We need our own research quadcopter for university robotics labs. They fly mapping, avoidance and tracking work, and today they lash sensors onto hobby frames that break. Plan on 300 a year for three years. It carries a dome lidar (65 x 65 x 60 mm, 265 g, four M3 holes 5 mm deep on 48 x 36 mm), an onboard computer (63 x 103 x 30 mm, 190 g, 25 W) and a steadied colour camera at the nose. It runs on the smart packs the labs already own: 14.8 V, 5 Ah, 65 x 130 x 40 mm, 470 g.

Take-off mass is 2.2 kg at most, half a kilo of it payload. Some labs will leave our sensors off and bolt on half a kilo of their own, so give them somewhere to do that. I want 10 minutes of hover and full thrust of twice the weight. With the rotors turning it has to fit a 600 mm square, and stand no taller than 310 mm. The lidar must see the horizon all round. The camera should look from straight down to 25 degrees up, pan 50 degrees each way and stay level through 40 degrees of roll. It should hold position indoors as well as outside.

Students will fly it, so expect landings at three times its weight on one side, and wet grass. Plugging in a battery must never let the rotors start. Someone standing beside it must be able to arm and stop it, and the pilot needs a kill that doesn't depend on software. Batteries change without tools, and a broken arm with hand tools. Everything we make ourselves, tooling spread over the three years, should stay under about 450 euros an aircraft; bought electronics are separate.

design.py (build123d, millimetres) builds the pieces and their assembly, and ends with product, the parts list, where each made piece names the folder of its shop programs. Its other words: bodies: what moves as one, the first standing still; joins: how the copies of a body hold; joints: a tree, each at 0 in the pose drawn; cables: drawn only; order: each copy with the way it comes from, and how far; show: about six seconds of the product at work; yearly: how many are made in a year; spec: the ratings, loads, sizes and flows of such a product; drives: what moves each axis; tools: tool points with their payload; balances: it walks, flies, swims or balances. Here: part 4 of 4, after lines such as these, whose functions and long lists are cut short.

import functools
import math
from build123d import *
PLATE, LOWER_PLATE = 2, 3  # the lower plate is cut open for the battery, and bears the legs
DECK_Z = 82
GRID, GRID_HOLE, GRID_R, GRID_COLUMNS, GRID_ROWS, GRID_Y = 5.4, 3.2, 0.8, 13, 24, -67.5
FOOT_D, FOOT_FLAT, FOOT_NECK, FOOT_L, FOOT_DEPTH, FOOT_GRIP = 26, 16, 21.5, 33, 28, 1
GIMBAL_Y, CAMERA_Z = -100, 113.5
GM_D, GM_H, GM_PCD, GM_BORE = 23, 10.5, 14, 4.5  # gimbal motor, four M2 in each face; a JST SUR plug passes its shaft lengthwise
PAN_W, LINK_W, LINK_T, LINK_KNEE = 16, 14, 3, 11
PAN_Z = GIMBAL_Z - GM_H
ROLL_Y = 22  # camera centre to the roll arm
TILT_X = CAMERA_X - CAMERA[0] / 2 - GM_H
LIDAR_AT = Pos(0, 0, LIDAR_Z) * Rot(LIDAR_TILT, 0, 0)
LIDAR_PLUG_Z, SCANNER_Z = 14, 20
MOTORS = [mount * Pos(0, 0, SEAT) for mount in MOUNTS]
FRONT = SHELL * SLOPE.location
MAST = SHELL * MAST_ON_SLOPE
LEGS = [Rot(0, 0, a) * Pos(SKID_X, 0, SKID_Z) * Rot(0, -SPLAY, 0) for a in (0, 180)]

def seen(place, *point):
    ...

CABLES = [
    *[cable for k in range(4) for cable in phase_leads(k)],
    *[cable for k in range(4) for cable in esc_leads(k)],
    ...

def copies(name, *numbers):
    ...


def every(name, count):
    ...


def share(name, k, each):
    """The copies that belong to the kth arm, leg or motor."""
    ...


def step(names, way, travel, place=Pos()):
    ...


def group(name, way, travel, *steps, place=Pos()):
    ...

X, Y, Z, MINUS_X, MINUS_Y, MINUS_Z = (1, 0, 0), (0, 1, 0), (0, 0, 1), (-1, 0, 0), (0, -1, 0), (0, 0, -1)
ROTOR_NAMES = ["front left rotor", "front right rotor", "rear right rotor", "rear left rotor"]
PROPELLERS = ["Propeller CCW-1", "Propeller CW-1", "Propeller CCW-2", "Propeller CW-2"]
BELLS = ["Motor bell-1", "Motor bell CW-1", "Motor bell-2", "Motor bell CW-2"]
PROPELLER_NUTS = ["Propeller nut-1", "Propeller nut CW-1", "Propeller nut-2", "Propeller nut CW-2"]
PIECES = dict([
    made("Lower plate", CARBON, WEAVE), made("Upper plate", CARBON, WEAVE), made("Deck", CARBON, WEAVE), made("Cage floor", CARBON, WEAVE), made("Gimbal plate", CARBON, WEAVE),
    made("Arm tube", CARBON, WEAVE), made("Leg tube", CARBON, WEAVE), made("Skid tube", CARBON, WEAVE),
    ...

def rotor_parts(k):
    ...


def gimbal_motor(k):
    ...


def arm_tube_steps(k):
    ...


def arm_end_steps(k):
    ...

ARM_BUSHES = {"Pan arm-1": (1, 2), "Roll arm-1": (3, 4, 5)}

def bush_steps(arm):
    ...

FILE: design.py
def leg_steps(k):
    leg, (outer, inner), (front, rear) = LEGS[k], share("Tee half", k, 2), share("Foot", k, 2)
    return [*group(f"leg {k + 1}", MINUS_Z, 20, {"put": [inner]}, step(f"Skid tube-{k + 1}", X, 15, leg), step(f"Leg tube-{k + 1}", X, 15, leg), step(outer, X, 15, leg),
                   step(share("Tee bolt", k, 2) + share("Skid bolt", k, 2) + [f"Leg pin bolt-{k + 1}"], X, 28, leg), step(share("Tee nut", k, 5), MINUS_X, 8, leg), step(front, MINUS_Y, FOOT_L, leg), step(rear, Y, FOOT_L, leg),
                   place=leg),
            step(f"Leg bolt-{k + 1}", MINUS_Y, 38), step(f"Leg nut-{k + 1}", Y, 8)]


ORDER = [
    {"put": ["Lower plate-1"]}, step("Control receiver-1", Z, 8),
    step("Battery cage-1", MINUS_Z, 10), step(every("Deck hanger", 4), MINUS_Z, 60), step(every("Hanger screw", 4), Z, 12), step(every("Battery pad", 2) + ["Battery buffer-1"], Y, 135),
    step(every("Frame post", 4), Z, 10), step(every("Frame screw", 4), MINUS_Z, 10),
    step(every("Clamp bolt", 8), MINUS_Z, 42),  # they stand in the plate's close holes, and locate clamps, tubes and upper plate
    step(copies("Arm clamp", 1, 2, 3, 4), Z, 40), *[s for k in range(4) for s in arm_tube_steps(k)], step(copies("Arm clamp", 5, 6, 7, 8), Z, 30),
    *group("power plate", Z, 20, {"put": ["Upper plate-1"]}, step(every("Grommet", 4), Z, 8), step(every("Battery cushion", 2) + every("Board spacer", 8), MINUS_Z, 10),
           *group("power board", MINUS_Z, 15, {"put": ["Power board-1"]}, step(["Battery socket-1", *every("Drive socket", 4)], Z, 10)),
           *group("bay roof", MINUS_Z, 15, {"put": ["Bay roof-1"]}, step(every("Roof insert", 10), Z, 6)), step(every("Board screw", 8), Z, 14)),
    step(every("Clamp nut", 8), Z, 10),  # the clamp and mount nuts are tightened with the four motor seats on a flat jig
    step(copies("Leg brace", 1, 4), X, 20), step(copies("Leg brace", 2, 3), MINUS_X, 20), step(every("Leg socket", 2), MINUS_Z, 10), step(every("Socket screw", 4), Z, 42),
    step(every("Speed controller", 4), Z, 10), step(every("Drive plug", 4), Z, 8), step(every("Foam pad", 2), Z, 10), step("Flight controller-1", Z, 15),
    *[s for k in range(4) for s in arm_end_steps(k)],
    *group("deck", MINUS_Z, 40, {"put": ["Deck-1"]}, step(["Computer-1", "Computer fan-1"], Z, 10), step(every("Computer screw", 4), MINUS_Z, 22),
           step(every("Cage post", 4), MINUS_Z, 22), step(every("Post collar", 4), Z, 32), step(every("Post screw", 4), Z, 30),
           step(["Arming switch-1", "Stop button-1", "Drive lamp-1"], Z, 12), step(every("Switch nut", 3), MINUS_Z, 9),
           step("Whip holder-1", Z, 8), step(every("Whip screw", 2), MINUS_Z, 8), step("Control antenna-1", Z, 48), step("Control antenna-2", Y, 14)),
    step(every("Deck screw", 4), MINUS_Z, 45),
    *group("cage floor", MINUS_Z, 10, {"put": ["Sensor pod-1"]}, step("Flow sensor-1", Z, 14), step("Cage floor-1", Z, 10), step(every("Pod screw", 4), Z, 12)),
    step(every("Floor screw", 4), MINUS_Z, 12),
    *[s for k in range(2) for s in leg_steps(k)],
    *group("gimbal", MINUS_Y, 40, {"put": ["Gimbal plate-1"]}, step("Short lead bush-1", Z, 4), step(gimbal_motor(0), MINUS_Z, 10), step(every("Pan motor screw", 4), Z, 8),
           step("Gimbal housing-1", Z, 10), step(every("Gimbal housing screw", 4), MINUS_Z, 14),
           step(every("Standoff", 2), MINUS_Y, 30), step(every("Standoff screw", 2), Y, 8), step("Gimbal board-1", MINUS_Y, 22), step(every("Gimbal board screw", 2), MINUS_Y, 22),
           *group("gimbal cover", MINUS_Y, 10, {"put": ["Gimbal cover-1"]}, step("Status lamp-1", MINUS_Y, 6), step("Heat spreader-1", MINUS_Y, 6), step("Video encoder-1", Y, 6), step(every("Spreader screw", 4), MINUS_Y, 8)),
           step(every("Panel washer", 2), MINUS_Y, 6), step(every("Cover screw", 4) + every("Panel screw", 2), MINUS_Y, 12),
           *group("nose bracket", MINUS_Z, 30, {"put": ["Nose bracket-1"]}, step(every("Clinch nut", 4), MINUS_Z, 4), step(every("Damper", 4), Z, 12)),
           *group("pan arm", MINUS_Z, 10, {"put": ["Pan arm-1"]}, *bush_steps("Pan arm-1")), step(every("Pan arm screw", 4), MINUS_Z, 8), step(gimbal_motor(1), MINUS_Z, 25), step(share("Stator screw", 0, 4), Y, 8),
           *group("roll arm", MINUS_Z, 25, {"put": ["Roll arm-1"]}, *bush_steps("Roll arm-1")), step(every("Rotor screw", 4), MINUS_Y, 8),
           *group("camera", MINUS_Z, 25, {"put": ["Camera case-1"]}, {"put": ["Short lead bush-2"], "path": [[8, 0, 0], [0, 20, 0]]}, step(gimbal_motor(2), MINUS_X, 6), *[{"put": [screw], "path": [[8, 0, 0], [0, 20, 0]]} for screw in every("Case screw", 2)],
                  step(["Camera module-1", "Camera lens-1"], Y, 25), step("Camera lid-1", Y, 6), step(every("Lid screw", 6), Y, 8)),
           step(share("Stator screw", 1, 4), MINUS_X, 8)),
    step(every("Nose screw", 4), Z, 8),
    step(every("Side grommet", 4), MINUS_Z, 8), {"put": every("Hanger tie", 2), "in_place": "tied"},  # once the leads are laid in

    *group("canopy", Z, 45, {"put": ["Canopy-1"]}, step(every("Well sleeve", 6), Z, 25), step(every("Hatch insert", 3), Z, 6, FRONT),
           step("Hatch-1", Z, 10, FRONT), step(every("Cup washer", 3), Z, 6, FRONT), step(every("Hatch screw", 3), Z, 14, FRONT),
           step("Receiver mast-1", Z, 10, MAST), step(every("Mast screw", 4), MINUS_Z, 8, MAST), step("Satellite receiver-1", Z, 10),
           step(["Roof grommet-1", *share("Lidar isolator", 0, 4)], Z, 8), {"put": ["Roof tie-1"], "in_place": "tied"}, step(share("Lidar isolator", 1, 4), MINUS_Z, 6), step(every("Isolator sleeve", 4), MINUS_Z, 8),
           *group("lidar", Z, 10, {"put": ["Lidar bracket-1"]}, step(["Lidar base-1", "Lidar dome-1", "Lidar scanner-1"], Z, 10, LIDAR_AT), step(every("Lidar screw", 4), MINUS_Z, 14, LIDAR_AT), step("Lidar plug-1", Y, 10, LIDAR_AT)),
           step(every("Bracket washer", 4), MINUS_Z, 6), step(every("Bracket screw", 4), MINUS_Z, 14)),
    step(every("Canopy screw", 6), Z, 25),
    step("Battery-1", Y, 135), {"put": ["Battery strap-1"], "in_place": "threaded"}, step("Battery plug-1", Y, 14),
    step(PROPELLERS, Z, 15), step(PROPELLER_NUTS, Z, 8),
]

product = {
    "name": "Research quadcopter with dome lidar and gimbal camera",
    "yearly": 300,
    "pieces": PIECES,
    "bodies": {
        "frame": ["Lower plate-1"],
        **{name: [*rotor_parts(k), PROPELLER_NUTS[k], PROPELLERS[k]] for k, name in enumerate(ROTOR_NAMES)},
        "pan": ["Gimbal rotor-1", "Pan arm-1", "Gimbal stator-2", *share("Gimbal bearing", 1, 2), *every("Pan arm screw", 4), *share("Stator screw", 0, 4), *copies("Lead bush", *ARM_BUSHES["Pan arm-1"])],
        "roll": ["Gimbal rotor-2", "Roll arm-1", "Gimbal stator-3", *share("Gimbal bearing", 2, 2), *every("Rotor screw", 4), *share("Stator screw", 1, 4), *copies("Lead bush", *ARM_BUSHES["Roll arm-1"])],
        "camera": ["Gimbal rotor-3", "Camera case-1", "Camera module-1", "Camera lens-1", "Camera lid-1", "Short lead bush-2", *every("Case screw", 2), *every("Lid screw", 6)],
        "scanner": ["Lidar scanner-1"],
    },
    "joins": [
        *[[foot, f"Skid tube-{k + 1}", "press"] for k in range(2) for foot in share("Foot", k, 2)],
        *[[pad, "Battery cage-1", "glue"] for pad in every("Battery pad", 2) + ["Battery buffer-1"]],  # self-adhesive
        *[[cushion, "Upper plate-1", "glue"] for cushion in every("Battery cushion", 2)],
        *[[bush, arm, "glue"] for arm, numbers in ARM_BUSHES.items() for bush in copies("Lead bush", *numbers)],
        *[[plug, f"Arm tube-{k + 1}", "glue"] for k in range(4) for plug in share("Tube plug", k, 2)],  # flush with the end, on two pins through the holes
        *[[insert, holder, "press"] for name, count, holder in (("Hatch insert", 3, "Canopy-1"), ("Well sleeve", 6, "Canopy-1"), ("Roof insert", 10, "Bay roof-1")) for insert in every(name, count)],  # set hot
        ["Short lead bush-1", "Gimbal plate-1", "glue"], ["Short lead bush-2", "Camera case-1", "glue"],
        *[[grommet, plate, "snap"] for name, plate in (("Grommet", "Upper plate-1"), ("Side grommet", "Lower plate-1")) for grommet in every(name, 4)],
        *[[pad, other, "glue"] for pad in every("Foam pad", 2) for other in ("Upper plate-1", "Flight controller-1")],  # self-adhesive on both faces
        *[[unit, "Upper plate-1", "glue"] for unit in every("Speed controller", 4)],  # double-sided tape
        ["Satellite receiver-1", "Receiver mast-1", "glue"], ["Control receiver-1", "Lower plate-1", "glue"], ["Flow sensor-1", "Sensor pod-1", "glue"],  # double-sided tape
        ["Status lamp-1", "Gimbal cover-1", "glue"], *[[whip, "Whip holder-1", "glue"] for whip in every("Control antenna", 2)],
        ["Roof grommet-1", "Canopy-1", "snap"], *[[bush, "Canopy-1", "press"] for bush in every("Lidar isolator", 8)],
        ["Roof tie-1", "Canopy-1", "tie"], *[[f"Hanger tie-{k}", f"Deck hanger-{k}", "tie"] for k in (1, 2)],
        *[[socket, "Power board-1", "solder"] for socket in ["Battery socket-1", *every("Drive socket", 4)]],
        ["Battery plug-1", "Battery socket-1", "press"],  # sprung contacts hold this plug and those below, and a hand pulls them
        *[[f"Drive plug-{k}", f"Drive socket-{k}", "press"] for k in range(1, 5)],
        *[[plug, f"Speed controller-{k + 1}", "press"] for k in range(4) for plug in share("Phase plug", k, 3)],
        *[["Battery strap-1", hanger, "tie"] for hanger in every("Deck hanger", 2)],  # drawn tight and closed by hook and loop
        *[[nut, "Nose bracket-1", "press"] for nut in every("Clinch nut", 4)],
        *[[damper, plate, "snap"] for damper in every("Damper", 4) for plate in ("Nose bracket-1", "Gimbal plate-1")],
    ],
    "joints": [
        *[{"name": name, "type": "hinge", "on": "frame", "moves": name, "at": list(MOTORS[k].position), "axis": [0, 0, (-1) ** k]} for k, name in enumerate(ROTOR_NAMES)],
        {"name": "pan", "type": "hinge", "on": "frame", "moves": "pan", "at": [0, GIMBAL_Y, PAN_Z], "axis": Z, "range": [-60, 60]},
        {"name": "roll", "type": "hinge", "on": "pan", "moves": "roll", "at": [0, GIMBAL_Y + ROLL_Y + LINK_T, CAMERA_Z], "axis": Y, "range": [-45, 45]},
        {"name": "tilt", "type": "hinge", "on": "roll", "moves": "camera", "at": [TILT_X + GM_H, GIMBAL_Y, CAMERA_Z], "axis": MINUS_X, "range": [-90, 30]},
        {"name": "lidar scan", "type": "hinge", "on": "frame", "moves": "scanner", "at": list(seen(LIDAR_AT, 0, 0, SCANNER_Z)), "axis": list(seen(LIDAR_AT, *Z) - LIDAR_AT.position)},
    ],
    "drives": [
        *[{"joint": name, "by": [f"Motor base-{k + 1}", BELLS[k]], "rated": 0.12, "peak": 0.18, "speed": 57000} for k, name in enumerate(ROTOR_NAMES)],  # 10.4 mN m an ampere, 9,500 rpm
        *[{"joint": name, "by": gimbal_motor(k)[:2], "rated": 0.02, "peak": 0.035, "speed": 120} for k, name in enumerate(("pan", "roll", "tilt"))],  # direct drives; the torques are estimates
        {"joint": "lidar scan", "by": ["Lidar base-1", "Lidar scanner-1"], "rated": 0.003, "peak": 0.006, "speed": 3600},  # ten turns a second; the torques are estimates
    ],
    "tools": [{"on": "Deck-1", "at": [0, GRID_Y + 3.5 * GRID, DECK_Z + PLATE], "payload_kg": 0.5}],
    "balances": True,  # it flies
    "cables": CABLES,
    "order": ORDER,
    "show": [
        {"move": {**{name: 1080 * (k + 1) for name in ROTOR_NAMES}, "lidar scan": 720 * (k + 1), "pan": pan, "roll": roll, "tilt": tilt}, "seconds": 1.5, "steady": True}
        for k, (pan, roll, tilt) in enumerate(((50, 0, -30), (-50, 45, -45), (0, -45, -70), (0, 0, 0)))
    ],
    "spec": {"grams": 2200, "volts": 14.8, "watts": 345, "run_hours": 0.17,
             "loads": [{"on": f"Motor base-{k + 1}", "newtons": 11, "way": Z} for k in range(4)]},  # full thrust, twice the weight
}
